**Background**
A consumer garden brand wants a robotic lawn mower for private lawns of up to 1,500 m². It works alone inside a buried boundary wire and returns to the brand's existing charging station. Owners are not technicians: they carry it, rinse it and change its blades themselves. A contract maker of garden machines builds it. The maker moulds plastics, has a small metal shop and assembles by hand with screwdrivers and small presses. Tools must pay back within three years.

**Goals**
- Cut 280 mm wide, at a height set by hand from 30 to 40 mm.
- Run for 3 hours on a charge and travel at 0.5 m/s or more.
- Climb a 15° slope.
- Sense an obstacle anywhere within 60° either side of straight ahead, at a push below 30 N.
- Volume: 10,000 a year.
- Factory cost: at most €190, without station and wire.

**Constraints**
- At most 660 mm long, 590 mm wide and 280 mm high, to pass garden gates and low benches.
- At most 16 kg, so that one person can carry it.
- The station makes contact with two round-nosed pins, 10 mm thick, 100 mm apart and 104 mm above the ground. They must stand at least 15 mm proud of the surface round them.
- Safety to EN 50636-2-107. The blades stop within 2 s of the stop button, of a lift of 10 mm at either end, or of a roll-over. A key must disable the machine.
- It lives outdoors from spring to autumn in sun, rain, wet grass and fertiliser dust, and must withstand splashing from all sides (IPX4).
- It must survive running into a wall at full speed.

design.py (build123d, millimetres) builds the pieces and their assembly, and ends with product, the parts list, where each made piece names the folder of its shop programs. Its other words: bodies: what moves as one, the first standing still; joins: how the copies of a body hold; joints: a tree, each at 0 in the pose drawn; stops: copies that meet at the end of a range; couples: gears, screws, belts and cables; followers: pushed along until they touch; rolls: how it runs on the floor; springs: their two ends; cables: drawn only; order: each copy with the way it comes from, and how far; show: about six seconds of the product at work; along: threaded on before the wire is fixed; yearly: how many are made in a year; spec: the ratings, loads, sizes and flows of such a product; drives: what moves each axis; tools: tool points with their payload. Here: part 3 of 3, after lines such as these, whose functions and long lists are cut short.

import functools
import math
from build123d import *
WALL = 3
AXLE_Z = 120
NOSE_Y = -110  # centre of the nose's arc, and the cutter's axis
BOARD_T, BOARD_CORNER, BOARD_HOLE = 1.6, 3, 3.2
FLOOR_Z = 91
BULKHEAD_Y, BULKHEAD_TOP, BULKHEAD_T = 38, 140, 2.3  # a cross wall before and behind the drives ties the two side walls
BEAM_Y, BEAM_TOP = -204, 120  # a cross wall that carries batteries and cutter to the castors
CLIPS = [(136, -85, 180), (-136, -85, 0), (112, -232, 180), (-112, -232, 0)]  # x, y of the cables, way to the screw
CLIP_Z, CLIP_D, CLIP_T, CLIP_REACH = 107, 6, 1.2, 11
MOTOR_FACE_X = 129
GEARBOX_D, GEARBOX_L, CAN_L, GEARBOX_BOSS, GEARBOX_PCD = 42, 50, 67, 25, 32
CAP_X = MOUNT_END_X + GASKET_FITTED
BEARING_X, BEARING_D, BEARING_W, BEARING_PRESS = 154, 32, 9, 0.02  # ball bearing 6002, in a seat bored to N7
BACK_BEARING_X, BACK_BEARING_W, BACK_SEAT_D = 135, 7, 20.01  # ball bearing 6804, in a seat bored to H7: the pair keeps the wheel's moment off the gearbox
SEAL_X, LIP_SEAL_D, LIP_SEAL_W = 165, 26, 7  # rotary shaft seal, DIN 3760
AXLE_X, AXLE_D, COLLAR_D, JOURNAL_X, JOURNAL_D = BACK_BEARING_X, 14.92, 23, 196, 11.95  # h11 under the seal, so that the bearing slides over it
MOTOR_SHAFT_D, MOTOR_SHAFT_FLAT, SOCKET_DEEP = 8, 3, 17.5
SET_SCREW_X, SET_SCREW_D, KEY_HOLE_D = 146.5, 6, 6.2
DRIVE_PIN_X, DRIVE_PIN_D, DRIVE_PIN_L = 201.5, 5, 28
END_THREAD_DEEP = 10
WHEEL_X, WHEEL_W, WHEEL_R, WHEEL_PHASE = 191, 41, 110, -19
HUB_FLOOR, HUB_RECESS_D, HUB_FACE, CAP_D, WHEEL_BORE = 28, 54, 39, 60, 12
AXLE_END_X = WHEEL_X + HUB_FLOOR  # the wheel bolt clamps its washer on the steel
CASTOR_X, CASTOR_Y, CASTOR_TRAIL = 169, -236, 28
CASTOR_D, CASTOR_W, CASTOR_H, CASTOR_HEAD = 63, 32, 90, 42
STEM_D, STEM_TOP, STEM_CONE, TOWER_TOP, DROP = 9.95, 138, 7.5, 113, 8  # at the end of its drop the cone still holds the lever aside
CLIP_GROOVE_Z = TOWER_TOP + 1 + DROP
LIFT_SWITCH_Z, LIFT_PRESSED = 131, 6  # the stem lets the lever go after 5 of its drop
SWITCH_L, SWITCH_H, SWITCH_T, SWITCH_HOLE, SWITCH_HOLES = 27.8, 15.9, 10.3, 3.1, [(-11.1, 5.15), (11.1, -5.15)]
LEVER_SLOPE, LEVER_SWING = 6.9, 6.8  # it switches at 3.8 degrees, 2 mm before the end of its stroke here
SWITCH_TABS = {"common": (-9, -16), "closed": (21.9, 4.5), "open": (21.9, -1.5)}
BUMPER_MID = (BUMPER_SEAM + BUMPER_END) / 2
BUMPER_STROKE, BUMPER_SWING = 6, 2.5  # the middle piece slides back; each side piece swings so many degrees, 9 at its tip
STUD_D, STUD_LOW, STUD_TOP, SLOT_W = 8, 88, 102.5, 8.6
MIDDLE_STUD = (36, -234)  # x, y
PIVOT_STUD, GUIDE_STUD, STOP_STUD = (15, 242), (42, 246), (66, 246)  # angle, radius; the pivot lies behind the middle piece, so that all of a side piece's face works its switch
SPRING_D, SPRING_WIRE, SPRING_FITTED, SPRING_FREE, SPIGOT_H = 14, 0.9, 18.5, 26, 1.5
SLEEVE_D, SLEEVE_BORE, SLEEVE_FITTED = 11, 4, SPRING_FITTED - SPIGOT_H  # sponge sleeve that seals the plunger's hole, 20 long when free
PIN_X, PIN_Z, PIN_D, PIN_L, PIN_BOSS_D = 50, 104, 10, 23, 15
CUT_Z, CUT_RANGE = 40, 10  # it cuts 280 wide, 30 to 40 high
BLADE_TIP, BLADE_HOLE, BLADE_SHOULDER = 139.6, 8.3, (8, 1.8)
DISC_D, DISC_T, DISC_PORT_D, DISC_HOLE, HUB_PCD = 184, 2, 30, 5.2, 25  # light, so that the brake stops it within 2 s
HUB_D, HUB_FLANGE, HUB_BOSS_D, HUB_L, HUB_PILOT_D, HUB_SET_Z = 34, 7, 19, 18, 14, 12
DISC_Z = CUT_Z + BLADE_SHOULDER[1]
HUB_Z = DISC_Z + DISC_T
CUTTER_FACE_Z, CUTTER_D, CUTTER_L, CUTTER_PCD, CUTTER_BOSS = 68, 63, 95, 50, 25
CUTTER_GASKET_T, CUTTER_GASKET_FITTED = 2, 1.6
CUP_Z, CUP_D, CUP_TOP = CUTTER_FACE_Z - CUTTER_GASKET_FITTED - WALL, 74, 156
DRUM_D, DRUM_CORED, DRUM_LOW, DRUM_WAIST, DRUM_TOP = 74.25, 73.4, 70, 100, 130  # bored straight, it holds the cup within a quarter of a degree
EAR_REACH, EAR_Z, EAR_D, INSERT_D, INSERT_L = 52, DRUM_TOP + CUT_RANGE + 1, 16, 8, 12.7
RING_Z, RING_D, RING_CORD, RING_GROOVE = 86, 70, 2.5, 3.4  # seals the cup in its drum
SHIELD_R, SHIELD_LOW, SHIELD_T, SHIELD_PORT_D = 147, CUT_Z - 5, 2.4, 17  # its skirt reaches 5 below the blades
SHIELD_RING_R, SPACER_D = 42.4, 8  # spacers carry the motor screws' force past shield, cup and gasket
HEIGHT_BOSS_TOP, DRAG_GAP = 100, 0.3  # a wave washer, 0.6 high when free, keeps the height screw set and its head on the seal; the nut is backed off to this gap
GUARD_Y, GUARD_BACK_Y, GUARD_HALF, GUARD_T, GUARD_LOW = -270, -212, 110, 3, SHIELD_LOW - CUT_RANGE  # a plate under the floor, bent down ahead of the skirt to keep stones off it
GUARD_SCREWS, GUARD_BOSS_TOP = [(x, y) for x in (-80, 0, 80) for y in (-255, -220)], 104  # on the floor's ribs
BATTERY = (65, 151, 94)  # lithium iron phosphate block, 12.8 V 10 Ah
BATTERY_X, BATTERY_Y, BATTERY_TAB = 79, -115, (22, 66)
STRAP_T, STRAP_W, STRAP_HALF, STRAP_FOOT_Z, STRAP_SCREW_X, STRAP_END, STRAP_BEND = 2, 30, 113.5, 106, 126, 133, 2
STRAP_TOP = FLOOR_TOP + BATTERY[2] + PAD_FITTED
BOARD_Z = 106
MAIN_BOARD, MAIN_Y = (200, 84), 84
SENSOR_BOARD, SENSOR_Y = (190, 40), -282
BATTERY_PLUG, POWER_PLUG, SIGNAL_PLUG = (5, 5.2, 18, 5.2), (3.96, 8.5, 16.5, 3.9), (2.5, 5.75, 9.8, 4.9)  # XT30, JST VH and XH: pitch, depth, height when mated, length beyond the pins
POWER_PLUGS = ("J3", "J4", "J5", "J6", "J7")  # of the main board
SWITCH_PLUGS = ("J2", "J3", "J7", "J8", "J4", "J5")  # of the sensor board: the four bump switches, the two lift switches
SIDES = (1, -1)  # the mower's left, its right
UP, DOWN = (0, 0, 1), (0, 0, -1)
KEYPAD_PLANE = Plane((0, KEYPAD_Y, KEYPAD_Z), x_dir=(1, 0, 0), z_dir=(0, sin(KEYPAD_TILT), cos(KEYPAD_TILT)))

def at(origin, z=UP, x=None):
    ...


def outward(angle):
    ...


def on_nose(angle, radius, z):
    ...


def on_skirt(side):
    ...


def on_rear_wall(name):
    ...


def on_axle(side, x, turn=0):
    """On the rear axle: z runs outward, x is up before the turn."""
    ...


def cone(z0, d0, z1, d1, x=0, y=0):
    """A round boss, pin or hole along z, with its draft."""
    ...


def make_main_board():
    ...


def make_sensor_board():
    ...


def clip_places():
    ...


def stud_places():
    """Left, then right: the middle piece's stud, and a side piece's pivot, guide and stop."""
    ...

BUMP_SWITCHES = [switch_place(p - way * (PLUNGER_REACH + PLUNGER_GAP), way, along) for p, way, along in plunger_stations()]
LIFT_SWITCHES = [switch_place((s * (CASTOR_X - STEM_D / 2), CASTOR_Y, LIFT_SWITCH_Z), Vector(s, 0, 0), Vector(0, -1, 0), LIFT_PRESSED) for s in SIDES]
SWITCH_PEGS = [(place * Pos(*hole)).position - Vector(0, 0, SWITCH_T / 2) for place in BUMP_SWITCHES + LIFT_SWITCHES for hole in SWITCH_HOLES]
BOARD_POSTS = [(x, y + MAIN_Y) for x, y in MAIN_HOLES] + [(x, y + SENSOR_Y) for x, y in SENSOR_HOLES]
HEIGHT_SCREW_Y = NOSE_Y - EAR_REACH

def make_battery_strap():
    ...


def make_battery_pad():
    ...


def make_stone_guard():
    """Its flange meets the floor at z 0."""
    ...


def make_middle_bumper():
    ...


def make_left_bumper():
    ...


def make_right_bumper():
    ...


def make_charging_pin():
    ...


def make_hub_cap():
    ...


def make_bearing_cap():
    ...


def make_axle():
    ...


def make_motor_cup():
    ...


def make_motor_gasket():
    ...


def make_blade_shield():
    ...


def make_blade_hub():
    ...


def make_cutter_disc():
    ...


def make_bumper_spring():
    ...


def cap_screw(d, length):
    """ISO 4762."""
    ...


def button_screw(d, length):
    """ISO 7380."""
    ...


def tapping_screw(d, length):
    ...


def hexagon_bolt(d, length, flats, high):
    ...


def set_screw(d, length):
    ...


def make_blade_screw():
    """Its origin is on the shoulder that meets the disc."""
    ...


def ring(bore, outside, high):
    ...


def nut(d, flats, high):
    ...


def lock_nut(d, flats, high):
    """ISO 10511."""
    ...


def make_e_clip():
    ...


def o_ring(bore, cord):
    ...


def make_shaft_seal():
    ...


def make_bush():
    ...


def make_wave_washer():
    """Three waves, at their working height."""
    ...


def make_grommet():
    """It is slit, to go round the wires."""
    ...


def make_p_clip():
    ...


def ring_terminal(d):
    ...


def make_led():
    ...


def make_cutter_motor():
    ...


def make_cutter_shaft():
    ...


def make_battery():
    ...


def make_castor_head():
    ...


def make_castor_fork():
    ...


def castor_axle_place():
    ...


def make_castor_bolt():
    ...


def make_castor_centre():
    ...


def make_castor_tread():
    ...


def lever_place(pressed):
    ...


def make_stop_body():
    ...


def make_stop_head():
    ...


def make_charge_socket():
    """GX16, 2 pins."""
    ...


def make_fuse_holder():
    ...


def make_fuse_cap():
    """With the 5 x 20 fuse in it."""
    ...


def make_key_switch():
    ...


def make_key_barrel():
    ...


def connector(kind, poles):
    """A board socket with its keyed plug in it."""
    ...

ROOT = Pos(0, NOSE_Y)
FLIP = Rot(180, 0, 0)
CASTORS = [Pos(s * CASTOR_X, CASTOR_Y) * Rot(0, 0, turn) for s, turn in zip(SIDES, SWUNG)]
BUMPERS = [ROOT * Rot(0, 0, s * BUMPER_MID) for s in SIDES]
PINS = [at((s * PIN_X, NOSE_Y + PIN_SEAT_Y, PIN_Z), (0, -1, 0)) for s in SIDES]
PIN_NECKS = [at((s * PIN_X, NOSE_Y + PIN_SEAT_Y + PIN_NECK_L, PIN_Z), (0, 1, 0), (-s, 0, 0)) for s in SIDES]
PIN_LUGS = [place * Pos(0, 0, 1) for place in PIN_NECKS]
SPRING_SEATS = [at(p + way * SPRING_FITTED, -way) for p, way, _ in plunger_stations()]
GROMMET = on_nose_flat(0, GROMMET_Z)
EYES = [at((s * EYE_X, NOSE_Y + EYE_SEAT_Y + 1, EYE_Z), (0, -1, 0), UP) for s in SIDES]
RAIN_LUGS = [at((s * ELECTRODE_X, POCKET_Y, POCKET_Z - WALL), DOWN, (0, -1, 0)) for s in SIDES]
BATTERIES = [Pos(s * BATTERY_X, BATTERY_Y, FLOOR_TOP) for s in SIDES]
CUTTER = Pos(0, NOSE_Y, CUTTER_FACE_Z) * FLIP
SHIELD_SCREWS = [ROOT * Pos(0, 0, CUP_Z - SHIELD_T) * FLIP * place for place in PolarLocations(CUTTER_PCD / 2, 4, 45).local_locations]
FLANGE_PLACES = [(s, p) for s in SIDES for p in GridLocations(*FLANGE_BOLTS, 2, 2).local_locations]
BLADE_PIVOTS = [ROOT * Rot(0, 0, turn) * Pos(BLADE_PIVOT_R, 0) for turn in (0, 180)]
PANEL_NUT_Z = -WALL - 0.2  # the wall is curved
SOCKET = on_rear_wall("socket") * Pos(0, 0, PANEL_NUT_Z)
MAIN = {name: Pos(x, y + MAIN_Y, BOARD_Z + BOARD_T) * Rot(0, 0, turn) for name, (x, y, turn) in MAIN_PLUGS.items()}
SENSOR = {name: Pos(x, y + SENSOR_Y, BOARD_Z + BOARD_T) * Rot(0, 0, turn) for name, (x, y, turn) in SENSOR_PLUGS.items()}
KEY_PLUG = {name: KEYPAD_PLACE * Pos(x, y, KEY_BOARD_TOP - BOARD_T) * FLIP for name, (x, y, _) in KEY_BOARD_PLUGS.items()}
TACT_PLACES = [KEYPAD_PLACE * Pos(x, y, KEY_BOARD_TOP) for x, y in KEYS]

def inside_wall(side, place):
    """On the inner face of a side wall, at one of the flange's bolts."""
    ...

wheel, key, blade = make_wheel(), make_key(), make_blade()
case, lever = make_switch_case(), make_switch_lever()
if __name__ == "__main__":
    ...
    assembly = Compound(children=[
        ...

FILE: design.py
        *[on_axle(s, AXLE_X, WHEEL_PHASE) * make_axle() for s in SIDES],  # Axle
        *[on_axle(s, SET_SCREW_X, WHEEL_PHASE) * at((MOTOR_SHAFT_FLAT + 8, 0, 0), (1, 0, 0)) * set_screw(SET_SCREW_D, 8) for s in SIDES],  # Axle set screw
        *[on_axle(s, BEARING_X) * ring(15, 20.4, BEARING_W) for s in SIDES],  # Bearing inner ring
        *[on_axle(s, BEARING_X) * ring(20.5, BEARING_D, BEARING_W) for s in SIDES],  # Bearing outer ring
        *[on_axle(s, BACK_BEARING_X) * ring(20, 23.8, BACK_BEARING_W) for s in SIDES],  # Back bearing inner ring
        *[on_axle(s, BACK_BEARING_X) * ring(23.9, BEARING_D, BACK_BEARING_W) for s in SIDES],  # Back bearing outer ring
        *[on_axle(s, CAP_X) * make_bearing_cap() for s in SIDES],  # Bearing cap
        *[on_axle(s, SEAL_X) * make_shaft_seal() for s in SIDES],  # Shaft seal
        *[on_axle(s, CAP_X + WALL) * place * ring(4.3, 9, 0.8) for s, place in FLANGE_PLACES],  # Flange bolt seal
        *[on_axle(s, CAP_X + WALL + 0.8) * place * cap_screw(4, 20) for s, place in FLANGE_PLACES],  # Flange bolt
        *[inside_wall(s, place) * ring(4.3, 9, 0.8) for s, place in FLANGE_PLACES],  # Flange washer
        *[inside_wall(s, place) * Pos(0, 0, 0.8) * lock_nut(4, 7, 5) for s, place in FLANGE_PLACES],  # Flange nut
        *[on_axle(s, DRIVE_PIN_X, WHEEL_PHASE) * at((-DRIVE_PIN_L / 2, 0, 0), (1, 0, 0)) * cone(0, DRIVE_PIN_D, DRIVE_PIN_L, DRIVE_PIN_D) for s in SIDES],  # Drive pin
        *[on_axle(s, WHEEL_X, WHEEL_PHASE) * wheel for s in SIDES],  # Wheel
        *[on_axle(s, WHEEL_X + HUB_FLOOR) * ring(6.4, 18, 1.6) for s in SIDES],  # Wheel washer
        *[on_axle(s, WHEEL_X + HUB_FLOOR + 1.6) * hexagon_bolt(6, 10, 10, 4) for s in SIDES],  # Wheel bolt
        *[on_axle(s, WHEEL_X + HUB_FACE, WHEEL_PHASE) * make_hub_cap() for s in SIDES],  # Hub cap

        ROOT * Pos(0, 0, CUP_Z) * make_motor_cup(),  # Motor cup-1
        ROOT * Pos(0, 0, RING_Z) * o_ring(RING_D, RING_CORD),  # Cup O-ring-1
        Pos(0, HEIGHT_SCREW_Y, CUP_TOP - INSERT_L) * ring(6, INSERT_D, INSERT_L),  # Height insert-1
        ROOT * Pos(0, 0, CUP_Z + WALL) * make_motor_gasket(),  # Motor gasket-1
        CUTTER * make_cutter_motor(),  # Cutter motor-1
        CUTTER * make_cutter_shaft(),  # Cutter shaft-1
        ROOT * Pos(0, 0, CUP_Z) * make_blade_shield(),  # Blade shield-1
        *[place * FLIP * ring(5.3, SPACER_D, SHIELD_T + WALL + CUTTER_GASKET_FITTED) for place in SHIELD_SCREWS],  # Motor spacer
        *[place * ring(5.3, 15, 1.2) for place in SHIELD_SCREWS],  # Shield washer
        *[place * Pos(0, 0, 1.2) * cap_screw(5, 16) for place in SHIELD_SCREWS],  # Cutter motor screw
        ROOT * Pos(0, 0, HUB_Z) * make_blade_hub(),  # Blade hub-1
        ROOT * at((MOTOR_SHAFT_FLAT + 6, 0, HUB_Z + HUB_SET_Z), (1, 0, 0)) * set_screw(5, 6),  # Hub set screw-1
        ROOT * Pos(0, 0, DISC_Z) * FLIP * ring(4.3, 12, 1),  # Shaft washer-1
        ROOT * Pos(0, 0, DISC_Z - 1) * FLIP * button_screw(4, 10),  # Shaft screw-1
        ROOT * Pos(0, 0, DISC_Z) * make_cutter_disc(),  # Cutter disc-1
        *[ROOT * place * Pos(0, 0, DISC_Z) * FLIP * button_screw(4, 8) for place in PolarLocations(HUB_PCD / 2, 3, 60).local_locations],  # Disc screw
        *[place * Pos(0, 0, CUT_Z) * blade for place in BLADE_PIVOTS],  # Blade
        *[place * Pos(0, 0, DISC_Z) * FLIP * make_blade_screw() for place in BLADE_PIVOTS],  # Blade screw
        *[place * Pos(0, 0, HUB_Z) * lock_nut(5, 8, 6.2) for place in BLADE_PIVOTS],  # Blade nut
        Pos(0, 0, FLOOR_Z) * make_stone_guard(),  # Stone guard-1
        *[Pos(x, y, FLOOR_Z - GUARD_T) * FLIP * tapping_screw(4.2, 13) for x, y in GUARD_SCREWS],  # Guard screw
        Pos(0, HEIGHT_SCREW_Y, FLOOR_Z - 1.6) * FLIP * hexagon_bolt(6, 80, 10, 4),  # Height screw-1
        Pos(0, HEIGHT_SCREW_Y, FLOOR_Z - 1.6) * ring(6.4, 12, 1.6),  # Height screw seal-1
        Pos(0, HEIGHT_SCREW_Y, HEIGHT_BOSS_TOP) * ring(6.4, 12, 1.6),  # Height washer-1
        Pos(0, HEIGHT_SCREW_Y, HEIGHT_BOSS_TOP + 1.6) * make_wave_washer(),  # Height wave washer-1
        *[Pos(0, HEIGHT_SCREW_Y, z) * lock_nut(6, 10, 7) for z in (HEIGHT_BOSS_TOP + 1.6 + DRAG_GAP, EAR_Z - CUT_RANGE - 7, CUP_TOP)],  # Height collar nut

        *[Pos(s * CASTOR_X, CASTOR_Y, z) * turn * make_bush() for s in SIDES for z, turn in ((FLOOR_Z, FLIP), (TOWER_TOP, Pos()))],  # Castor bush
        *[place * make_castor_head() for place in CASTORS],  # Castor head
        *[place * make_castor_fork() for place in CASTORS],  # Castor fork
        *[place * castor_axle_place() * make_castor_bolt() for place in CASTORS],  # Castor axle
        *[place * castor_axle_place() * make_castor_centre() for place in CASTORS],  # Castor wheel
        *[place * castor_axle_place() * make_castor_tread() for place in CASTORS],  # Castor tread
        *[place * Pos(0, 0, CLIP_GROOVE_Z) * Rot(0, 0, 180) * make_e_clip() for place in CASTORS],  # Castor clip
        *[place * case for place in LIFT_SWITCHES],  # Lift switch
        *[place * lever_place(LIFT_PRESSED) * lever for place in LIFT_SWITCHES],  # Lift switch lever

        ROOT * make_middle_bumper(),  # Middle bumper-1
        BUMPERS[0] * make_left_bumper(),  # Left bumper-1
        BUMPERS[1] * make_right_bumper(),  # Right bumper-1
        *[place * make_bumper_spring() for place in SPRING_SEATS],  # Bumper spring
        *[place * Pos(0, 0, SPIGOT_H) * ring(SLEEVE_BORE, SLEEVE_D, SLEEVE_FITTED) for place in SPRING_SEATS],  # Plunger sleeve
        *[Pos(p.X, p.Y, STUD_LOW) * ring(4.3, STUD_D, FLOOR_Z - STUD_LOW) for p in stud_places()],  # Stud sleeve
        *[Pos(p.X, p.Y, STUD_LOW) * FLIP * ring(4.3, 16, 1.2) for p in stud_places()],  # Stud washer
        *[Pos(p.X, p.Y, STUD_LOW - 1.2) * FLIP * tapping_screw(4.2, 13) for p in stud_places()],  # Stud screw
        *[place * case for place in BUMP_SWITCHES],  # Bump switch
        *[place * lever_place(0) * lever for place in BUMP_SWITCHES],  # Bump switch lever
        *[Pos(p) * Pos(0, 0, SWITCH_T) * tapping_screw(2.9, 16) for p in SWITCH_PEGS],  # Switch screw
        *[place * make_charging_pin() for place in PINS],  # Charging pin
        *[place * ring(5.3, 10, 1) for place in PIN_NECKS],  # Pin washer
        *[place * ring_terminal(5) for place in PIN_LUGS],  # Pin terminal
        *[place * Pos(0, 0, 0.75) * lock_nut(5, 8, 6.2) for place in PIN_LUGS],  # Pin nut

        EYES[0] * make_led(),  # Infrared emitter-1
        EYES[1] * make_led(),  # Infrared receiver-1
        GROMMET * make_grommet(),  # Grommet-1

        on_rear_wall("stop") * make_stop_body(),  # Stop button-1
        on_rear_wall("stop") * make_stop_head(),  # Stop button head-1
        on_rear_wall("stop") * Pos(0, 0, PANEL_NUT_Z - 4) * ring(16, 20, 4),  # Stop button nut-1
        SOCKET * make_charge_socket(),  # Charge socket-1
        on_rear_wall("socket") * nut(16, 18, 2),  # Charge socket nut-1
        on_rear_wall("fuse") * make_fuse_holder(),  # Fuse holder-1
        on_rear_wall("fuse") * make_fuse_cap(),  # Fuse cap-1
        on_rear_wall("fuse") * Pos(0, 0, PANEL_NUT_Z - 2.9) * nut(12, 15, 3),  # Fuse holder nut-1
        on_rear_wall("key") * make_key_switch(),  # Key switch-1
        on_rear_wall("key") * make_key_barrel(),  # Key switch barrel-1
        on_rear_wall("key") * Pos(0, 0, PANEL_NUT_Z - 2.9) * nut(12, 15, 3),  # Key switch nut-1

        *[place * make_battery() for place in BATTERIES],  # Battery
        *[place * Pos(0, 0, BATTERY[2]) * make_battery_pad() for place in BATTERIES],  # Battery pad
        Pos(0, BATTERY_Y, STRAP_TOP) * make_battery_strap(),  # Battery strap-1
        *[Pos(s * STRAP_SCREW_X, BATTERY_Y, STRAP_FOOT_Z + STRAP_T) * tapping_screw(4.2, 13) for s in SIDES],  # Strap screw
        Pos(0, MAIN_Y, BOARD_Z) * make_main_board(),  # Main board-1
        Pos(0, SENSOR_Y, BOARD_Z) * make_sensor_board(),  # Sensor board-1
        *[Pos(x, y, BOARD_Z + BOARD_T) * tapping_screw(2.9, 9.5) for x, y in BOARD_POSTS],  # Board screw
        MAIN["J1"] * connector(BATTERY_PLUG, 2),  # Battery connector-1
        *[MAIN[name] * connector(POWER_PLUG, 2) for name in POWER_PLUGS],  # Power connector
        *[place * connector(SIGNAL_PLUG, 2) for place in (MAIN["J2"], MAIN["J10"], *[SENSOR[name] for name in SWITCH_PLUGS], KEY_PLUG["J2"])],  # Two-pole connector
        SENSOR["J6"] * connector(SIGNAL_PLUG, 4),  # Four-pole connector-1
        *[place * connector(SIGNAL_PLUG, 8) for place in (MAIN["J9"], KEY_PLUG["J1"])],  # Eight-pole connector
        *[place * connector(SIGNAL_PLUG, 14) for place in (MAIN["J8"], SENSOR["J1"])],  # Fourteen-pole connector
        *[place * make_p_clip() for place in clip_places()],  # Cable clip
        *[place * Pos(CLIP_REACH, 0, 2 * CLIP_T + 0.2) * tapping_screw(4.2, 13) for place in clip_places()],  # Clip screw
    ])


def copies(name, *numbers):
    return [f"{name}-{k}" for k in numbers]


def every(name, count):
    return copies(name, *range(1, count + 1))


def xyz(v):
    return [round(c, 3) for c in Vector(v)]


def spot(place, x=0, y=0, z=0):
    return (place * Pos(x, y, z)).position


def facing(place, way=UP):
    return spot(place, *way) - spot(place)


def terminal(place, x, y, z, way=UP, body="chassis"):
    """Where a wire leaves a part, and which way."""
    return body, spot(place, x, y, z), facing(place, way)


def pole(place, kind, k, poles=2):
    return terminal(place, (k - (poles - 1) / 2) * kind[0], 0, kind[2])


def lead(d, colour, start, via, end):
    """A wire from one terminal to another by way of points in the chassis; a point may bring its direction."""
    points = [start[1], *[Vector(p[:3]) for p in via], end[1]]
    ways = [Vector(p[3]) if len(p) > 3 else (points[k + 1] - points[k]).normalized() + (points[k + 2] - points[k + 1]).normalized() for k, p in enumerate(via)]
    return {"d": d, "finish": f"{colour} plastic", "through": [[start[0], xyz(start[1]), xyz(start[2])], *[["chassis", xyz(p), xyz(w.normalized())] for p, w in zip(points[1:], ways)], [end[0], xyz(end[1]), xyz(-end[2])]]}


def battery_tab(block, side):
    return terminal(BATTERIES[block], side * BATTERY_TAB[0], BATTERY_TAB[1], BATTERY[2] + 5, (0, 1, 0))


def control_tab(name, x, deep):
    return terminal(on_rear_wall(name), x, 0, -deep, DOWN)


def through_clips(side, dx):
    """From the nose back along a side wall, over the cross walls and the wheel motor."""
    z, back = CLIP_Z + CLIP_T + CLIP_D / 2, (0, 1, 0)
    (x1, y1, _), (x0, y0, _) = CLIPS[0], CLIPS[2]
    return [(side * x0 + dx, y0 - 6, z, back), (side * x0 + dx, y0 + 6, z, back), (side * 119 + dx, BEAM_Y + 3, BEAM_TOP + 6), (side * 132 + dx, -160, 123), (side * x1 + dx, y1 - 6, z, back), (side * x1 + dx, y1 + 6, z, back),
            (side * 132 + dx, -BULKHEAD_Y, BULKHEAD_TOP + 7, (0, 1, 0.6)), (side * 112 + dx, BULKHEAD_Y - 12, BULKHEAD_TOP + 16)]


def through_grommet(x, y):
    return [(*spot(GROMMET, x, y, z), tuple(facing(GROMMET, DOWN))) for z in (2.5, -7)]


def switch_leads(k, colour, contact, common_via, contact_via):
    """The two wires of a switch, by points on the mower's left."""
    place, side, plug = (BUMP_SWITCHES + LIFT_SWITCHES)[k], SIDES[k % 2], SENSOR[SWITCH_PLUGS[k]]
    ends = (terminal(place, *SWITCH_TABS["common"], 0, (0, -1, 0)), terminal(place, *SWITCH_TABS[contact], 0, (1, 0, 0)))
    return [lead(1.2, colour, end, [(side * x, y, z) for x, y, z in via], pole(plug, SIGNAL_PLUG, n)) for n, (end, via) in enumerate(zip(ends, (common_via, contact_via)))]


POLES = (("red", 0), ("black", 1))
CABLES = [
    lead(3, "blue", battery_tab(1, 1), [(-42, -34, 193, (1, 0, 0)), (42, -34, 193, (1, 0, 0))], battery_tab(0, -1)),
    lead(3, "red", battery_tab(1, -1), [(-99, -20, 187), (-84, 50, 168), (-54, 108, 160), (-47, 133, 123, DOWN)], control_tab("fuse", 3.5, 29)),
    lead(3, "red", control_tab("fuse", -3.5, 29), [(-56, 132, 121, UP), (-68, 123, 147, (-1, -0.8, 0))], pole(MAIN["J1"], BATTERY_PLUG, 1)),
    lead(3, "black", battery_tab(0, 1), [(99, -20, 187), (60, 40, 170), (-62, 98, 154)], pole(MAIN["J1"], BATTERY_PLUG, 0)),
    *[lead(1.4, "orange", control_tab("key", 6 * k - 3, 25), [(5 * k - 79, 130 + 2 * k, 117, (0.2, -0.1, 1)), (4 * k - 70, 124 + k, 131, (1, -0.7, 0))], pole(MAIN["J10"], SIGNAL_PLUG, k)) for k in (0, 1)],
    *[lead(1.4, "yellow", control_tab("stop", 8 * k - 4, 29), [(73 + 7 * k, 131 - 2 * k, 116, (-0.2, 0, 1)), (56, 131 - 2 * k, 133, (-1, 0, 0)), (2, 123 - 2 * k, 133)], pole(MAIN["J2"], SIGNAL_PLUG, k)) for k in (0, 1)],
    *[lead(2, colour, terminal(SOCKET, 7.6 * k - 3.8, 0, -12, DOWN), [(46 + 6 * k, 142 - 2 * k, 117), (4 * k - 10, 128 - 3 * k, 143, (-1, -0.4, 0))], pole(MAIN["J6"], POWER_PLUG, k)) for colour, k in POLES],
    *[lead(2.2, colour, terminal(on_axle(s, MOTOR_FACE_X), 1.9, s * (28 * k - 14), -GEARBOX_L - CAN_L - 4, (1, 0, 0)),
           [(s * 13, 32 - 12 * k, 149 + 8 * k, (0, 1, 0))], pole(MAIN[plug], POWER_PLUG, k)) for s, plug in zip(SIDES, ("J3", "J4")) for colour, k in POLES],
    *[lead(2.4, colour, terminal(CUTTER, 16 * k - 8, -22, -CUTTER_L - 6, DOWN, "cutter carrier"), [(12 * k - 14, -62, 183, (-0.2, 1, 0)), (6 * k - 42, -15, 168), (4 * k - 76, 34, 153)], pole(MAIN["J5"], POWER_PLUG, k)) for colour, k in POLES],
    *[lead(2, colour, terminal(PIN_LUGS[k], 17, 0, 2.2, (1, 0, 0), "middle bumper"),
           [*through_grommet(SIDES[k] * 1.05, -0.9), (-6 - 3 * k, -326, 120), (-36, -306 - 3 * k, 139), (-94 - 3 * k, -270, 132), *through_clips(-1, 1.2 - 2.4 * k), (-52 + 4 * k, 98, 146)], pole(MAIN["J7"], POWER_PLUG, k)) for colour, k in POLES],
    *[lead(1, colour, terminal(EYES[n], 2.5 * k - 1.25, 0, -4, DOWN, "middle bumper"), [*through_grommet(SIDES[n] * (1.5 - k), 1.1 + 0.8 * k), (9 + SIDES[n] * 3 - k, -308, 128, (0, 1, 0))], pole(SENSOR["J6"], SIGNAL_PLUG, 3 - 2 * n - k, 4))
      for n in (0, 1) for colour, k in POLES],
    *[wire for k in (0, 1) for wire in switch_leads(k, "yellow", "closed", [(122, -280, 116), (88, -274, 131)], [(170, -271, 118), (148, -266, 132), (88, -270, 134)])],
    *[wire for k in (2, 3) for wire in switch_leads(k, "yellow", "closed", [(31, -306, 119), (47, -299, 130)], [(65, -331, 117), (61, -307, 130)])],
    *[wire for k in (4, 5) for wire in switch_leads(k, "green", "open", [(129, -201, 136), (108, -240, 141), (66, -263, 135)], [(140, -237, 134), (68, -267, 137)])],
    lead(6, "grey", pole(SENSOR["J1"], SIGNAL_PLUG, 0, 1), [(46, -282, 148, (1, -0.2, 0)), (100, -278, 132), *through_clips(1, 0)], pole(MAIN["J8"], SIGNAL_PLUG, 0, 1)),
    lead(4.5, "grey", pole(KEY_PLUG["J1"], SIGNAL_PLUG, 0, 1), [(-24, 40, 178, (0.1, -1, -0.1)), (2, 8, 180, (1, 0, 0)), (30, 40, 180, (0.2, 1, 0)), (58, 98, 160)], pole(MAIN["J9"], SIGNAL_PLUG, 0, 1)),
    *[lead(1.4, "white", terminal(RAIN_LUGS[k], 17, 0, 2.2, (1, 0, 0)), [(8 - 6 * k, 96, 172, (0, -1, 0.1))], pole(KEY_PLUG["J2"], SIGNAL_PLUG, 1 - k)) for k in (0, 1)],
]

GEAR_MOTOR = "planetary gear motor 42 mm, 24 V, 60 rpm, 5 N m"
CUTTER_MOTOR = "brushed DC motor 63 x 95, 24 V, 60 W, 3000 rpm, sealed ball bearings, with thermal cut-out"
BACK_BEARING = "ball bearing 6804-2RS, 20 x 32 x 7, sealed both sides"
CASTOR = "swivel castor 63 x 32, polyurethane tread, plain stem 10 with clip groove, 50 kg"
MICROSWITCH = "lever microswitch V3, long lever 50 mm, changeover, 5 A, 250 V"
STOP = "emergency stop button 16 mm, 22 mm head, twist release, 1 NC, 5 A, IP65"
GX = "two-pin panel socket GX16, 125 V, 7 A"
FUSE = "panel fuse holder 12 mm, 16 A, with fuse 5 x 20, T 15 A, 250 V"
KEY_SWITCH = "tubular key switch 12 mm, on-off, 2 A, 30 V"
LCD = "graphic LCD module 128 x 64 with backlight, 93 x 70, 5 V, 0.1 A"
TACT = "SMD tactile switch 6 x 6 x 11, 12 V, 50 mA"
BLACK, ZINC = "black plastic", "zinc steel"
SIDE_NAMES = ("left", "right")
KEY_COPIES = ["Red key-1", "Red key-2", "Blue key-1", "Green key-1", "Violet key-1"]
MAIN_SOCKETS = ["Battery connector-1"] + every("Power connector", len(POWER_PLUGS)) + every("Two-pole connector", 2) + ["Eight-pole connector-1", "Fourteen-pole connector-1"]
SENSOR_SOCKETS = copies("Two-pole connector", *range(3, 9)) + ["Four-pole connector-1", "Fourteen-pole connector-2"]
KEY_SOCKETS = ["Two-pole connector-9", "Eight-pole connector-2"]
NOSE_PARTS = [*[name for part in ("Charging pin", "Pin washer", "Pin terminal", "Pin nut") for name in every(part, 2)], "Infrared emitter-1", "Infrared receiver-1"]
SPRUNG = ("left bumper", "right bumper", "middle bumper", "middle bumper")  # what each spring, plunger and bump switch belongs to
BUMP_LEVERS = ("left bump lever", "right bump lever", "middle left bump lever", "middle right bump lever")


def made(folder, material, finish, **more):
    return {"folder": folder, "material": material, "finish": finish, **more}


def bought(name, material, finish, grams, **more):
    return {"bought": name, "material": material, "finish": finish, "grams": grams, **more}


def thread(d, pitch, start, end, male=False):
    return {"male": male, "d": d, "pitch": pitch, "from": xyz(start), "to": xyz(end)}


def tapped(d, pitch, circle, count, first, z0, z1):
    return [thread(d, pitch, spot(p, z=z0), spot(p, z=z1)) for p in PolarLocations(circle / 2, count, first).local_locations]


def put(what, way=UP, travel=40, **more):
    return {"put": [what] if isinstance(what, str) else list(what), "from": xyz(way), "travel": travel, **more}


def group(name, first, *steps):
    return {"group": name, "steps": [{"put": [first] if isinstance(first, str) else first}, *steps]}


def drive_steps(k):
    """One wheel drive: built aside, then bolted into the side wall."""
    s, side = SIDES[k - 1], SIDE_NAMES[k - 1]
    out, four = (s, 0, 0), range(4 * k - 3, 4 * k + 1)
    return [group(f"{side} cap", f"Bearing cap-{k}", put(f"Shaft seal-{k}", out, 15)),
            group(f"{side} axle", f"Axle-{k}", put([f"Back bearing inner ring-{k}", f"Back bearing outer ring-{k}"], (-s, 0, 0), 15), put([f"Bearing inner ring-{k}", f"Bearing outer ring-{k}"], out, 80)),
            group(f"{side} drive", f"Motor mount-{k}", put([f"Wheel gearbox-{k}", f"Wheel motor-{k}", f"Gearbox shaft-{k}"], (-s, 0, 0)), put(copies("Gearbox screw", *four), out), put(f"@{side} axle", out),
                  put(f"Axle set screw-{k}", facing(on_axle(s, 0, WHEEL_PHASE), (1, 0, 0)), 30), put(f"Drive gasket-{k + 2}", out, 80), put(f"@{side} cap", out, 80)),
            put(f"Drive gasket-{k}", out, 20), put(f"@{side} drive", out, 170), put(copies("Flange bolt seal", *four), out), put(copies("Flange bolt", *four), out),
            put(copies("Flange washer", *four), (-s, 0, 0), 12), put(copies("Flange nut", *four), (-s, 0, 0), 12)]


def wheel_steps(k):
    out = (SIDES[k - 1], 0, 0)
    return [put(f"Drive pin-{k}", facing(on_axle(out[0], 0, WHEEL_PHASE), (1, 0, 0))), put(f"Wheel-{k}", out, 60), put(f"Wheel washer-{k}", out), put(f"Wheel bolt-{k}", out), put(f"Hub cap-{k}", out, 20)]


def castor_steps(k):
    return [put([f"Castor {part}-{k}" for part in ("head", "fork", "axle", "wheel", "tread")], DOWN, 60), put(f"Castor clip-{k}", facing(CASTORS[k - 1], (1, 0, 0)), 16)]


def control_steps(name, parts, panel_nut, way=1):
    out = facing(on_rear_wall(name)) * way
    return [put(parts, out, 45 if way > 0 else 20), put(panel_nut, -out, 32 if way > 0 else 15)]


def side_bumper_steps(k):
    out = outward(SIDES[k - 1] * BUMPER_MID)
    name = f"{SIDE_NAMES[k - 1]} bumper"
    return [group(name, f"{name.capitalize()}-1", put(f"Plunger sleeve-{k}", -out, 30), put(f"Bumper spring-{k}", -out, 30)), put(f"@{name}", out, 60)]


def hinge(name, on, at_, axis, **more):
    return {"name": name, "type": "hinge", "on": on, "moves": name, "at": xyz(at_), "axis": xyz(axis), **more}


def slide(name, on, at_, axis, travel, **more):
    return {"name": name, "type": "slide", "on": on, "moves": name, "at": xyz(at_), "axis": xyz(axis), "range": [0, travel], **more}


LEFT_RIGHT = list(zip((1, 2), SIDES, SIDE_NAMES))
KEY_NORMAL = KEYPAD_PLANE.z_dir

product = {
    "name": "Boundary-wire robotic lawn mower",
    "yearly": 10000,
    "pieces": {
        "Chassis": made("chassis", "ASA", BLACK),
        "Vent plug": bought("push-in breather plug with mesh for a 12 mm hole", "rubber", "black rubber", 0.9, flexible=True),
        "Cover seal": bought("EPDM sponge sealing strip 6 x 3.5, self-adhesive, endless", "foam", "black foam", 8),
        "Shell": made("shell", "ASA", "#eef1f4 plastic"),
        "Top panel": made("top_panel", "ASA", "#15140f plastic"),
        "Shell screw": {"bought": "TAPPING 4.2x16"},
        "Keypad": made("keypad", "ASA", "#1b1b1d plastic"),
        "Window": made("window", "PC", "clear"),
        "Red key": made("key", "rubber EPDM", "#c8342c plastic"),
        "Blue key": made("key", "rubber EPDM", "#2f62b5 plastic"),
        "Green key": made("key", "rubber EPDM", "#2e9e4f plastic"),
        "Violet key": made("key", "rubber EPDM", "#4a4594 plastic"),
        "LCD module": bought(LCD, "glass-filled epoxy board", "green", 33),
        "LCD glass": bought(LCD, "glass and acrylic light guide", "#8c9484 plastic", 36),
        "LCD gasket": made("lcd_gasket", "foam", "black foam"),
        "LCD screw": {"bought": "TAPPING 2.2x6.5"},
        "LCD header": bought("pin header, male 1x20, 2.54 mm pitch, 3 mm pins", "brass and pbt", BLACK, 1.1),
        "LCD socket": bought("pin header, female 1x20, 2.54 mm pitch, 3.5 mm high", "phosphor bronze and pbt", BLACK, 0.6),
        "Key board": made("key_board", "FR4", "green"),
        "Tactile switch": bought(TACT, "pa6", BLACK, 0.25),
        "Tactile button": bought(TACT, "pom", "grey plastic", 0.09),
        "Key board screw": {"bought": "TAPPING 2.9x9.5"},
        "Rain electrode": {"bought": "ISO7045 M4x12", "material": "stainless steel 304", "finish": "stainless steel"},
        "Electrode seal": bought("EPDM sealing washer 4 x 8 x 1", "rubber EPDM", "black rubber", 0.05),
        "Electrode terminal": bought("insulated ring terminal M4, 0.5-1.5 mm2", "copper, tinned", "tin", 0.6),
        "Electrode nut": {"bought": "ISO10511 M4"},
        "Drive gasket": made("drive_gasket", "rubber NBR", "black rubber"),
        "Motor mount": made("motor_mount", "PA6-GF30", BLACK),
        "Wheel gearbox": bought(GEAR_MOTOR, "steel and zinc", "steel", 350, threads=tapped(4, 0.7, GEARBOX_PCD, 4, 45, 0, -8)),
        "Wheel motor": bought(GEAR_MOTOR, ZINC, "grey zinc steel", 340),
        "Gearbox shaft": bought(GEAR_MOTOR, "steel C45", "steel", 11.8),
        "Gearbox screw": {"bought": "ISO7380 M4x10"},  # with a locking patch
        "Axle": made("axle", "stainless steel 303", "blackened steel", threads=[thread(6, 1, (0, 0, AXLE_END_X - AXLE_X), (0, 0, AXLE_END_X - AXLE_X - END_THREAD_DEEP)),
                                                                                 thread(SET_SCREW_D, 1, (COLLAR_D / 2, 0, SET_SCREW_X - AXLE_X), (MOTOR_SHAFT_D / 2, 0, SET_SCREW_X - AXLE_X))]),
        "Axle set screw": {"bought": "ISO4026 M6x8"},  # with a locking patch
        "Bearing inner ring": {"bought": "BEARING 6002"},  # sealed both sides, 2RS
        "Bearing outer ring": {"bought": "BEARING 6002"},
        "Back bearing inner ring": bought(BACK_BEARING, "bearing steel", "steel", 7.3),
        "Back bearing outer ring": bought(BACK_BEARING, "bearing steel", "steel", 10.7),
        "Bearing cap": made("bearing_cap", "PA6-GF30", BLACK),
        "Shaft seal": bought("rotary shaft seal 15 x 26 x 7, type A, nbr", "rubber", "black rubber", 5.5),
        "Flange bolt": {"bought": "ISO4762 M4x20"},
        "Flange bolt seal": {"bought": "NYLON M4"},
        "Flange washer": {"bought": "ISO7089 M4"},
        "Flange nut": {"bought": "ISO10511 M4"},
        "Drive pin": {"bought": "ISO2338 5x28"},
        "Wheel": made("wheel", "PP", BLACK),
        "Wheel washer": bought("large or penny washer ISO7093 M6, 18 x 1.6, zinc steel", ZINC, ZINC, 2.8),
        "Wheel bolt": {"bought": "ISO4017 M6x10"},  # with a locking patch
        "Hub cap": made("hub_cap", "PP", BLACK),
        "Motor cup": made("motor_cup", "PBT-GF30", BLACK),
        "Cup O-ring": {"bought": "ORING 70x2.5"},  # greased
        "Height insert": bought("brass heat-set insert M6 x 12.7, 8.7 over the knurl, for an 8.0 hole", "brass", "brass", 2.6, threads=[thread(6, 1, (0, 0, INSERT_L), (0, 0, 0))]),  # drawn at the hole's size
        "Motor gasket": made("motor_gasket", "rubber NBR", "black rubber"),
        "Cutter motor": bought(CUTTER_MOTOR, ZINC, "black paint", 1100, threads=tapped(5, 0.8, CUTTER_PCD, 4, 45, 0, -11)),
        "Cutter shaft": bought(CUTTER_MOTOR, "steel C45", "steel", 12.6, threads=[thread(4, 0.7, (0, 0, CUTTER_FACE_Z - HUB_Z + DISC_T), (0, 0, CUTTER_FACE_Z - HUB_Z + DISC_T - 12))]),
        "Blade shield": made("blade_shield", "PP", BLACK),
        "Motor spacer": bought("steel spacer 8 x 5.3 x 7, zinc plated", ZINC, ZINC, 1.5),
        "Shield washer": bought("large or penny washer ISO7093 M5, 15 x 1.2, zinc steel", ZINC, ZINC, 1.45),
        "Cutter motor screw": {"bought": "ISO4762 M5x16"},  # with a locking patch
        "Blade hub": made("blade_hub", "aluminium 6061-T6", "aluminium"),
        "Hub set screw": {"bought": "ISO4026 M5x6"},  # with a locking patch
        "Shaft washer": bought("large or penny washer ISO7093 M4, 12 x 1, zinc steel", ZINC, ZINC, 0.8),
        "Shaft screw": {"bought": "ISO7380 M4x10"},  # with a locking patch
        "Cutter disc": made("cutter_disc", "aluminium 5052-H32", "aluminium"),
        "Disc screw": {"bought": "ISO7380 M4x8"},  # with a locking patch
        "Blade": made("blade", "stainless steel 420", "stainless steel"),
        "Blade screw": bought("mower blade shoulder screw M5 x 9, shoulder 8 x 1.8, low head 14, grade 10.9", ZINC, ZINC, 4.2, threads=[thread(5, 0.8, (0, 0, 0), (0, 0, -9), True)]),
        "Blade nut": {"bought": "ISO7040 M5"},
        "Stone guard": made("stone_guard", "stainless steel 304", "stainless steel"),
        "Guard screw": {"bought": "TAPPING 4.2x13"},
        "Height screw": {"bought": "ISO4017 M6x80"},
        "Height screw seal": {"bought": "NYLON M6"},
        "Height washer": {"bought": "ISO7089 M6"},
        "Height wave washer": bought("wave spring washer 6.4 x 12 x 0.15, for 6 mm shaft, 25 N", "spring steel", "bright steel", 0.1, flexible=True),
        "Height collar nut": {"bought": "ISO7040 M6"},
        "Castor bush": bought("flanged plain bush 10 x 12 x 10, flange 18, plastic", "filled pa6 with solid lubricant", "dark grey plastic", 0.7),
        "Castor head": bought(CASTOR, ZINC, ZINC, 95),
        "Castor fork": bought(CASTOR, ZINC, ZINC, 117),
        "Castor axle": bought(CASTOR, ZINC, "chrome", 30),
        "Castor wheel": bought(CASTOR, "PP", "grey plastic", 50),
        "Castor tread": bought(CASTOR, "polyurethane", "#5a1418 plastic", 42),
        "Castor clip": {"bought": "DIN6799 8"},
        "Lift switch": bought(MICROSWITCH, "pbt", BLACK, 6.1),
        "Lift switch lever": bought(MICROSWITCH, "stainless steel 301", "stainless steel", 1),
        "Middle bumper": made("middle_bumper", "ASA", BLACK),
        "Left bumper": made("left_bumper", "ASA", BLACK),
        "Right bumper": made("right_bumper", "ASA", BLACK),
        "Bumper spring": made("bumper_spring", "stainless steel 304", "stainless steel"),
        "Plunger sleeve": bought("closed-cell EPDM sponge tube 11 x 4, cut 20 long", "foam", "black foam", 0.25),  # drawn as fitted
        "Stud sleeve": bought("brass spacer 8 x 4.3 x 3", "brass", "brass", 0.9),
        "Stud washer": bought("large or penny washer M4, 16 x 1.2, zinc steel", ZINC, ZINC, 1.75),
        "Stud screw": {"bought": "TAPPING 4.2x13"},
        "Bump switch": bought(MICROSWITCH, "pbt", BLACK, 6.1),
        "Bump switch lever": bought(MICROSWITCH, "stainless steel 301", "stainless steel", 1),
        "Switch screw": {"bought": "TAPPING 2.9x16"},
        "Charging pin": made("charging_pin", "brass C360", "nickel"),
        "Pin washer": {"bought": "ISO7089 M5"},
        "Pin terminal": bought("insulated ring terminal M5, 0.5-1.5 mm2", "copper, tinned", "tin", 0.6),
        "Pin nut": {"bought": "ISO7040 M5"},
        "Infrared emitter": bought("infrared LED 5 mm, 940 nm, 1.4 V, 100 mA, 0.14 W", "epoxy", BLACK, 0.3),
        "Infrared receiver": bought("infrared phototransistor 5 mm with daylight filter, 940 nm, 5 V, 10 mA, 0.05 W", "epoxy", BLACK, 0.3),
        "Grommet": bought("slit push-in grommet for a 16 mm hole in a 3 mm wall, bore 5", "rubber", "black rubber", 1.5, flexible=True),
        "Stop button": bought(STOP, "pa6", BLACK, 9, threads=[thread(16, 1, (0, 0, -10), (0, 0, 0), True)]),
        "Stop button head": bought(STOP, "pa6", "#c8202c plastic", 4),
        "Stop button nut": bought(STOP, "pa6", "grey plastic", 1.5, threads=[thread(16, 1, (0, 0, 0), (0, 0, 4))]),
        "Charge socket": bought(GX, "zinc alloy, nickel plated", "nickel", 11.7, inside=BLACK, threads=[thread(16, 1, (0, 0, 0), (0, 0, 11.5), True)]),
        "Charge socket nut": bought(GX, "brass, nickel plated", "nickel", 1.4, threads=[thread(16, 1, (0, 0, 0), (0, 0, 2))]),
        "Fuse holder": bought(FUSE, "bakelite", BLACK, 4, threads=[thread(12, 1, (0, 0, -10), (0, 0, 0), True), thread(9, 1, (0, 0, 3), (0, 0, -6))]),
        "Fuse cap": bought(FUSE, "bakelite", BLACK, 3, threads=[thread(9, 1, (0, 0, 3), (0, 0, -3), True)]),
        "Fuse holder nut": bought(FUSE, "pa6", BLACK, 0.5, threads=[thread(12, 1, (0, 0, 0), (0, 0, 3))]),
        "Key switch": bought(KEY_SWITCH, "zinc alloy, chrome plated", "chrome", 13, threads=[thread(12, 1, (0, 0, -10), (0, 0, 0), True)]),
        "Key switch barrel": bought(KEY_SWITCH, "zinc alloy, chrome plated", "chrome", 7),
        "Key switch nut": bought(KEY_SWITCH, "brass, nickel plated", "nickel", 2, threads=[thread(12, 1, (0, 0, 0), (0, 0, 3))]),
        "Battery": bought("lithium iron phosphate battery 12.8 V, 10 Ah, 151 x 65 x 94, with 15 A protection circuit, for two in series", "ABS and lithium iron phosphate", "dark grey plastic", 1200),
        "Battery pad": made("battery_pad", "foam", "black foam"),
        "Battery strap": made("battery_strap", "galvanised steel DX51D", ZINC),
        "Strap screw": {"bought": "TAPPING 4.2x13"},
        "Main board": made("main_board", "FR4", "green"),
        "Sensor board": made("sensor_board", "FR4", "green"),
        "Board screw": {"bought": "TAPPING 2.9x9.5"},
        "Battery connector": bought("XT30 connector, 2 poles, keyed socket and plug, 15 A, 30 A peak", "pa6 and gilt brass", "yellow plastic", 2),
        "Power connector": bought("JST VH connector, 2 poles, keyed socket and plug, 10 A", "pa6 and tinned brass", "white plastic", 1.4),
        **{f"{word}-pole connector": bought(f"JST XH connector, {n} poles, keyed socket and plug, 3 A", "pa6 and tinned brass", "white plastic", 0.2 * n) for word, n in (("Two", 2), ("Four", 4), ("Eight", 8), ("Fourteen", 14))},
        "Cable clip": bought("nylon P-clip 6 mm, 10 wide, M4, black", "pa6", BLACK, 0.6, flexible=True),
        "Clip screw": {"bought": "TAPPING 4.2x13"},
    },
    "bodies": {
        "chassis": ["Chassis-1"],
        **{f"{side} wheel": [f"{part}-{k}" for part in ("Gearbox shaft", "Axle", "Axle set screw", "Bearing inner ring", "Back bearing inner ring", "Drive pin", "Wheel", "Wheel washer", "Wheel bolt", "Hub cap")] for k, _, side in LEFT_RIGHT},
        "cutter carrier": ["Motor cup-1", "Cup O-ring-1", "Height insert-1", "Motor gasket-1", "Cutter motor-1", "Blade shield-1", *every("Motor spacer", 4), *every("Shield washer", 4), *every("Cutter motor screw", 4)],
        "cutter": ["Cutter shaft-1", "Blade hub-1", "Hub set screw-1", "Shaft washer-1", "Shaft screw-1", "Cutter disc-1", *every("Disc screw", 3), *every("Blade screw", 2), *every("Blade nut", 2)],
        **{f"blade {k}": [f"Blade-{k}"] for k in (1, 2)},
        "height screw": ["Height screw-1", *every("Height collar nut", 3)],
        **{f"{side} castor {body}": [f"Castor {part}-{k}" for part in parts] for k, _, side in LEFT_RIGHT for body, parts in (("stem", ("head", "clip")), ("fork", ("fork", "axle")), ("wheel", ("wheel", "tread")))},
        **{f"{side} bumper": [f"{side.capitalize()} bumper-1"] for side in SIDE_NAMES},
        "middle bumper": ["Middle bumper-1", *NOSE_PARTS],
        **{name: [f"Bump switch lever-{k}"] for k, name in enumerate(BUMP_LEVERS, 1)},
        **{f"{side} lift lever": [f"Lift switch lever-{k}"] for k, _, side in LEFT_RIGHT},
        "stop button": ["Stop button head-1"],
        "key switch": ["Key switch barrel-1"],
        **{f"key {k}": [name] for k, name in enumerate(every("Tactile button", 5), 1)},  # the rubber key above each goes with it, flexing its web
    },
    "joins": [
        ["Cover seal-1", "Chassis-1", "glue"], ["Top panel-1", "Shell-1", "glue"], ["Keypad-1", "Shell-1", "glue"], *[[name, "Keypad-1", "glue"] for name in ["Window-1", *KEY_COPIES]],
        ["LCD gasket-1", "Keypad-1", "glue"], ["LCD socket-1", "Key board-1", "solder"], ["LCD header-1", "LCD module-1", "solder"],
        *[[name, "Key board-1", "solder"] for name in KEY_SOCKETS + every("Tactile switch", 5)],
        *[[name, "Main board-1", "solder"] for name in MAIN_SOCKETS], *[[name, "Sensor board-1", "solder"] for name in SENSOR_SOCKETS],
        *[[f"{a}-{k}", f"{b}-{k}", "press"] for k in (1, 2) for a, b in (("Bearing inner ring", "Axle"), ("Back bearing inner ring", "Axle"), ("Bearing outer ring", "Bearing cap"), ("Shaft seal", "Bearing cap"), ("Drive pin", "Axle"))],
        *[[f"Hub cap-{k}", f"Wheel-{k}", "snap"] for k in (1, 2)], *[[f"Vent plug-{k}", "Chassis-1" if k % 2 else "Shell-1", "snap"] for k in (1, 2, 3, 4)],
        ["Height insert-1", "Motor cup-1", "press"],  # knurled, and set hot
        *[[name, "Chassis-1", "press"] for name in every("Castor bush", 4)],  # sold oversize for an H7 bore, and captive between the stem's head and clip
        ["Infrared emitter-1", "Middle bumper-1", "glue"], ["Infrared receiver-1", "Middle bumper-1", "glue"],
        ["Grommet-1", "Chassis-1", "snap"],
        *[[name, "Battery strap-1", "glue"] for name in every("Battery pad", 2)],
    ],
    "joints": [
        *[hinge(f"{side} wheel", "chassis", (s * BEARING_X, 0, AXLE_Z), (1, 0, 0)) for _, s, side in LEFT_RIGHT],
        hinge("height screw", "chassis", (0, HEIGHT_SCREW_Y, FLOOR_Z), UP, range=[0, 360 * CUT_RANGE], holds_by=["Height wave washer-1", "Height collar nut-1"]),
        slide("cutter carrier", "chassis", (0, NOSE_Y, DRUM_WAIST), DOWN, CUT_RANGE),
        hinge("cutter", "cutter carrier", (0, NOSE_Y, CUTTER_FACE_Z), UP),
        *[hinge(f"blade {k}", "cutter", spot(place, z=CUT_Z), UP, holds_by="load") for k, place in enumerate(BLADE_PIVOTS, 1)],  # the spin holds each blade out
        *[slide(f"{side} castor stem", "chassis", (s * CASTOR_X, CASTOR_Y, TOWER_TOP), DOWN, DROP, lifted=True, holds_by="load") for _, s, side in LEFT_RIGHT],
        *[hinge(f"{side} castor fork", f"{side} castor stem", (s * CASTOR_X, CASTOR_Y, CASTOR_H - 8), UP) for _, s, side in LEFT_RIGHT],
        *[hinge(f"{side} castor wheel", f"{side} castor fork", spot(CASTORS[k - 1] * castor_axle_place()), (1, 0, 0)) for k, _, side in LEFT_RIGHT],
        *[hinge(f"{side} bumper", "chassis", on_nose(s * PIVOT_STUD[0], PIVOT_STUD[1], STUD_LOW + 1.5), (0, 0, s), range=[0, BUMPER_SWING]) for _, s, side in LEFT_RIGHT],
        slide("middle bumper", "chassis", (0, NOSE_Y + MIDDLE_STUD[1], STUD_LOW + 1.5), (0, 1, 0), BUMPER_STROKE),
        *[hinge(name, "chassis", spot(place * lever_place(0)), facing(place, DOWN), range=[0, LEVER_SWING]) for name, place in zip(BUMP_LEVERS, BUMP_SWITCHES)],
        *[hinge(f"{side} lift lever", "chassis", spot(place * lever_place(0)), facing(place, DOWN), range=[-LIFT_PRESSED, LEVER_SWING - LIFT_PRESSED]) for side, place in zip(SIDE_NAMES, LIFT_SWITCHES)],
        slide("stop button", "chassis", spot(on_rear_wall("stop")), facing(on_rear_wall("stop"), DOWN), 4),
        hinge("key switch", "chassis", spot(on_rear_wall("key")), facing(on_rear_wall("key"), DOWN), range=[0, 90]),
        *[slide(f"key {k}", "chassis", spot(place), -KEY_NORMAL, 0.25) for k, place in enumerate(TACT_PLACES, 1)],
    ],
    "stops": [
        {"joint": "cutter carrier", "at": 0, "between": ["Motor cup-1", "Height collar nut-3"]},
        {"joint": "cutter carrier", "at": CUT_RANGE, "between": ["Motor cup-1", "Height collar nut-2"]},
        *[{"joint": f"{side} castor stem", "at": at_, "between": [f"Castor {part}-{k}", f"Castor bush-{2 * k - low}"]} for k, _, side in LEFT_RIGHT for at_, part, low in ((0, "head", 1), (DROP, "clip", 0))],
        *[{"joint": f"{side} bumper", "at": at_, "between": [f"{side.capitalize()} bumper-1", other]} for k, _, side in LEFT_RIGHT for at_, other in ((0, f"Stud sleeve-{4 * k}"), (BUMPER_SWING, "Chassis-1"))],
        *[{"joint": "middle bumper", "at": at_, "between": ["Middle bumper-1", other]} for at_, other in ((0, "Stud sleeve-1"), (BUMPER_STROKE, "Chassis-1"))],
    ],
    "couples": [{"follows": "cutter carrier", "drive": "height screw", "ratio": 1 / 360, "between": ["Height insert-1", "Height screw-1"]}],
    "followers": [
        *[{"joint": name, "between": [f"Bump switch lever-{k}", f"{body.capitalize()}-1"], "toward": -1} for k, (name, body) in enumerate(zip(BUMP_LEVERS, SPRUNG), 1)],
        *[{"joint": f"{side} lift lever", "between": [f"Lift switch lever-{k}", f"Castor head-{k}"], "toward": -1} for k, _, side in LEFT_RIGHT],
    ],
    "springs": [{"copy": f"{name}-{k}", "from": [body, xyz(spot(seat, z=start))], "to": ["chassis", xyz(spot(seat, z=SPRING_FITTED))]}
                for name, start in (("Bumper spring", 0), ("Plunger sleeve", SPIGOT_H))  # the sleeve is a seal
                for k, (body, seat) in enumerate(zip(SPRUNG, SPRING_SEATS), 1)],
    "rolls": {"along": [0, -1, 0], "wheels": [*[[f"{side} wheel", f"Wheel-{k}"] for k, _, side in LEFT_RIGHT], *[[f"{side} castor wheel", f"Castor tread-{k}"] for k, _, side in LEFT_RIGHT]]},
    "drives": [
        *[{"joint": f"{side} wheel", "by": [f"Wheel gearbox-{k}", f"Gearbox shaft-{k}"], "rated": 5, "peak": 6.4, "speed": 360} for k, _, side in LEFT_RIGHT],
        {"joint": "cutter", "by": ["Cutter motor-1", "Cutter shaft-1"], "rated": 0.19, "peak": 0.4, "speed": 18000},
    ],
    "tools": [{"on": "Blade-1", "at": [BLADE_TIP, NOSE_Y, CUT_Z], "payload_kg": 0}],
    # Rails: battery, 25.6 V, 15 A from the two lithium iron phosphate blocks in series (the drivers hold the motors to 24 V), through the T 15 A fuse to the main board's J1 (2.5 mm2);
    #   key rail, 25.6 V, 0.5 A behind the key switch (J10): it alone feeds the 5 V converter and the relay's coil, so nothing runs with the key off;
    #   motor rail, 25.6 V, 13.2 A at most, behind the 16 A relay K1. The stop button's NC contact (J2) opens the coil and clears a latch, which also puts
    #   the drivers to sleep: only a new start from the keypad sets it, also after key-on. The controller reads button and rail, and so finds a welded contact;
    #   5 V, 1 A from the step-down converter; 3.3 V, 20 mA for compass and tilt sensor, on the sensor board; a coin cell for the clock.
    # Charging, 29 V 1.8 A: the rear socket (J6) and the nose pins (J7), each through a low-leakage diode, so that neither is live by itself, then through a MOSFET
    #   to the battery side of the key. The controller reads both inlets, starts nothing while plugged in, and ends the charge.
    # Wheel motors: a DRV8874 each, limited to 3.6 A, and to less while backing, on J3 and J4 (0.75 mm2); it reports the current, which tells a blocked wheel.
    # Cutter motor: a MOSFET on J5 (1 mm2), which a comparator cuts at 6 A in each cycle; the relay's rest contact puts 1 ohm across the motor,
    #   which stops the blades within 2 s. The MOSFET is held off while the controller is in reset. A buzzer warns before the blades start.
    # Sensor board, by the 14-core cable on J8: two wire coils, compass, tilt sensor, side bump switches (J2, J3), middle bump switches (J7, J8),
    #   lift switches (J4, J5, an input each), and the pulsed infrared eye (J6), which slows the mower before a knock.
    # Key board, by the eight-core cable on J9: LCD, five keys, and the rain electrodes (J2).
    "cables": CABLES,
    "order": [
        {"put": ["Chassis-1"]}, put(copies("Vent plug", 1, 3), DOWN, 10),
        *[put(f"Castor bush-{k}", DOWN if k % 2 else UP, 15) for k in (1, 2, 3, 4)],
        put("Grommet-1", facing(GROMMET), 15),
        *control_steps("stop", ["Stop button-1", "Stop button head-1"], "Stop button nut-1"),
        *control_steps("socket", "Charge socket-1", "Charge socket nut-1", -1),
        *control_steps("fuse", ["Fuse holder-1", "Fuse cap-1"], "Fuse holder nut-1"),
        *control_steps("key", ["Key switch-1", "Key switch barrel-1"], "Key switch nut-1"),
        *drive_steps(1), *drive_steps(2),
        put("Stone guard-1", DOWN, 40), put(every("Guard screw", len(GUARD_SCREWS)), DOWN, 20),
        put("Height screw seal-1", DOWN, 10), put("Height screw-1", DOWN, 90), put("Height washer-1", UP, 80), put("Height wave washer-1", UP, 80),
        put("Height collar nut-1", UP, 80), put("Height collar nut-2", UP, 60),
        group("cup", "Motor cup-1", put("Height insert-1", UP, 15), put("Cup O-ring-1", DOWN, 40), put("Motor gasket-1", UP, 100), put(["Cutter motor-1", "Cutter shaft-1"], UP, 120)),
        put("@cup", UP, 130), put("Height collar nut-3", UP, 20),
        put("Blade hub-1", DOWN, 30), put("Shaft washer-1", DOWN, 10), put("Shaft screw-1", DOWN, 15), put("Hub set screw-1", (1, 0, 0), 20),
        put("Blade shield-1", DOWN, 50), put(every("Motor spacer", 4), DOWN), put(every("Shield washer", 4), DOWN), put(every("Cutter motor screw", 4), DOWN),
        *castor_steps(1), *castor_steps(2),
        *[put([f"{kind} switch-{k}", f"{kind} switch lever-{k}"]) for kind, places in (("Bump", BUMP_SWITCHES), ("Lift", LIFT_SWITCHES)) for k in range(1, len(places) + 1)],
        put(every("Switch screw", len(SWITCH_PEGS))),
        *side_bumper_steps(1), *side_bumper_steps(2),
        group("nose", "Middle bumper-1", put(every("Charging pin", 2), (0, -1, 0)), *[put(every(part, 2), (0, 1, 0), 20) for part in ("Pin washer", "Pin terminal", "Pin nut")],
              put(["Infrared emitter-1", "Infrared receiver-1"], (0, 1, 0), 15), put(copies("Plunger sleeve", 3, 4), (0, 1, 0), 30), put(copies("Bumper spring", 3, 4), (0, 1, 0), 30)),
        put("@nose", (0, -1, 0), 80),
        put(every("Stud sleeve", 8), DOWN, 10), put(every("Stud washer", 8), DOWN, 10), put(every("Stud screw", 8), DOWN, 20),
        group("main board", "Main board-1", put(MAIN_SOCKETS, UP, 15)), put("@main board", UP, 80),

        group("sensor board", "Sensor board-1", put(SENSOR_SOCKETS, UP, 15)), put("@sensor board", UP, 60), put(every("Board screw", len(BOARD_POSTS))),
        put(every("Cable clip", 4), UP, 60), put(every("Clip screw", 4)),
        put(every("Battery", 2), UP, 90),
        group("strap", "Battery strap-1", put(every("Battery pad", 2), DOWN, 10)), put("@strap", UP, 110), put(every("Strap screw", 2)),
        put("Cover seal-1", UP, 40),
        *wheel_steps(1), *wheel_steps(2),
        group("display", "Key board-1", *[put([f"Tactile switch-{k}", f"Tactile button-{k}"], KEY_NORMAL, 10) for k in range(1, 6)], put(KEY_SOCKETS, -KEY_NORMAL, 15), put("LCD socket-1", KEY_NORMAL, 10)),
        group("lcd", ["LCD module-1", "LCD glass-1"], put("LCD header-1", -KEY_NORMAL, 10)),
        group("keypad", "Keypad-1", put("Window-1", KEY_NORMAL, 10), put(KEY_COPIES, -KEY_NORMAL, 25), put("LCD gasket-1", -KEY_NORMAL, 25), put("@lcd", -KEY_NORMAL, 25), put(every("LCD screw", 4), -KEY_NORMAL, 15),
              put("@display", -KEY_NORMAL, 25), put(every("Key board screw", 5), -KEY_NORMAL, 15)),
        group("shell", "Shell-1", *[put(f"Vent plug-{2 * k}", facing(on_skirt(s)), 15) for k, s, _ in LEFT_RIGHT], put("Top panel-1", UP, 15),
              put("@keypad", KEY_NORMAL, 45), put(every("Electrode seal", 2), UP, 30), put(every("Rain electrode", 2), UP, 30), put(every("Electrode terminal", 2), DOWN, 15), put(every("Electrode nut", 2), DOWN, 15)),
        put("@shell", UP, 140), put(every("Shell screw", 6), DOWN, 140),
        group("disc", "Cutter disc-1", put(every("Blade", 2), DOWN, 10), put(every("Blade screw", 2), DOWN, 15), put(every("Blade nut", 2), UP, 15)),
        put("@disc", DOWN, 30), put(every("Disc screw", 3), DOWN, 15),
    ],
    "show": [
        {"move": {"right castor fork": 180, "cutter": -720}, "seconds": 1},
        {"move": {"height screw": 360 * CUT_RANGE, "cutter": -2160}, "seconds": 1},
        {"move": {"roll": 600, "cutter": -6480}, "seconds": 2, "steady": True},
        {"move": {"middle bumper": BUMPER_STROKE, "left bumper": BUMPER_SWING, "cutter": -7200}, "seconds": 0.4},
        {"move": {"middle bumper": 0, "left bumper": 0, "roll": 350, "left castor fork": 180, "right castor fork": 0, "cutter": -10080}, "seconds": 1.4},
    ],
    "spec": {
        "size": [600, 530, 250],
        "grams": 12000,
        "volts": 24, "watts": 55, "run_hours": 3,
        "loads": [{"joint": "left wheel", "newton_metres": 6.4},  # at the driver's current limit
                  # a wall at full speed meets the two pins, and drives the webs behind them onto the chassis: 12 kg at 0.75 m/s, stopped in 4 ms
                  *[{"on": f"Charging pin-{k}", "newtons": 1125, "way": [0, 1, 0], "at": xyz(spot(PINS[k - 1], z=PIN_L))} for k in (1, 2)]],
    },
}
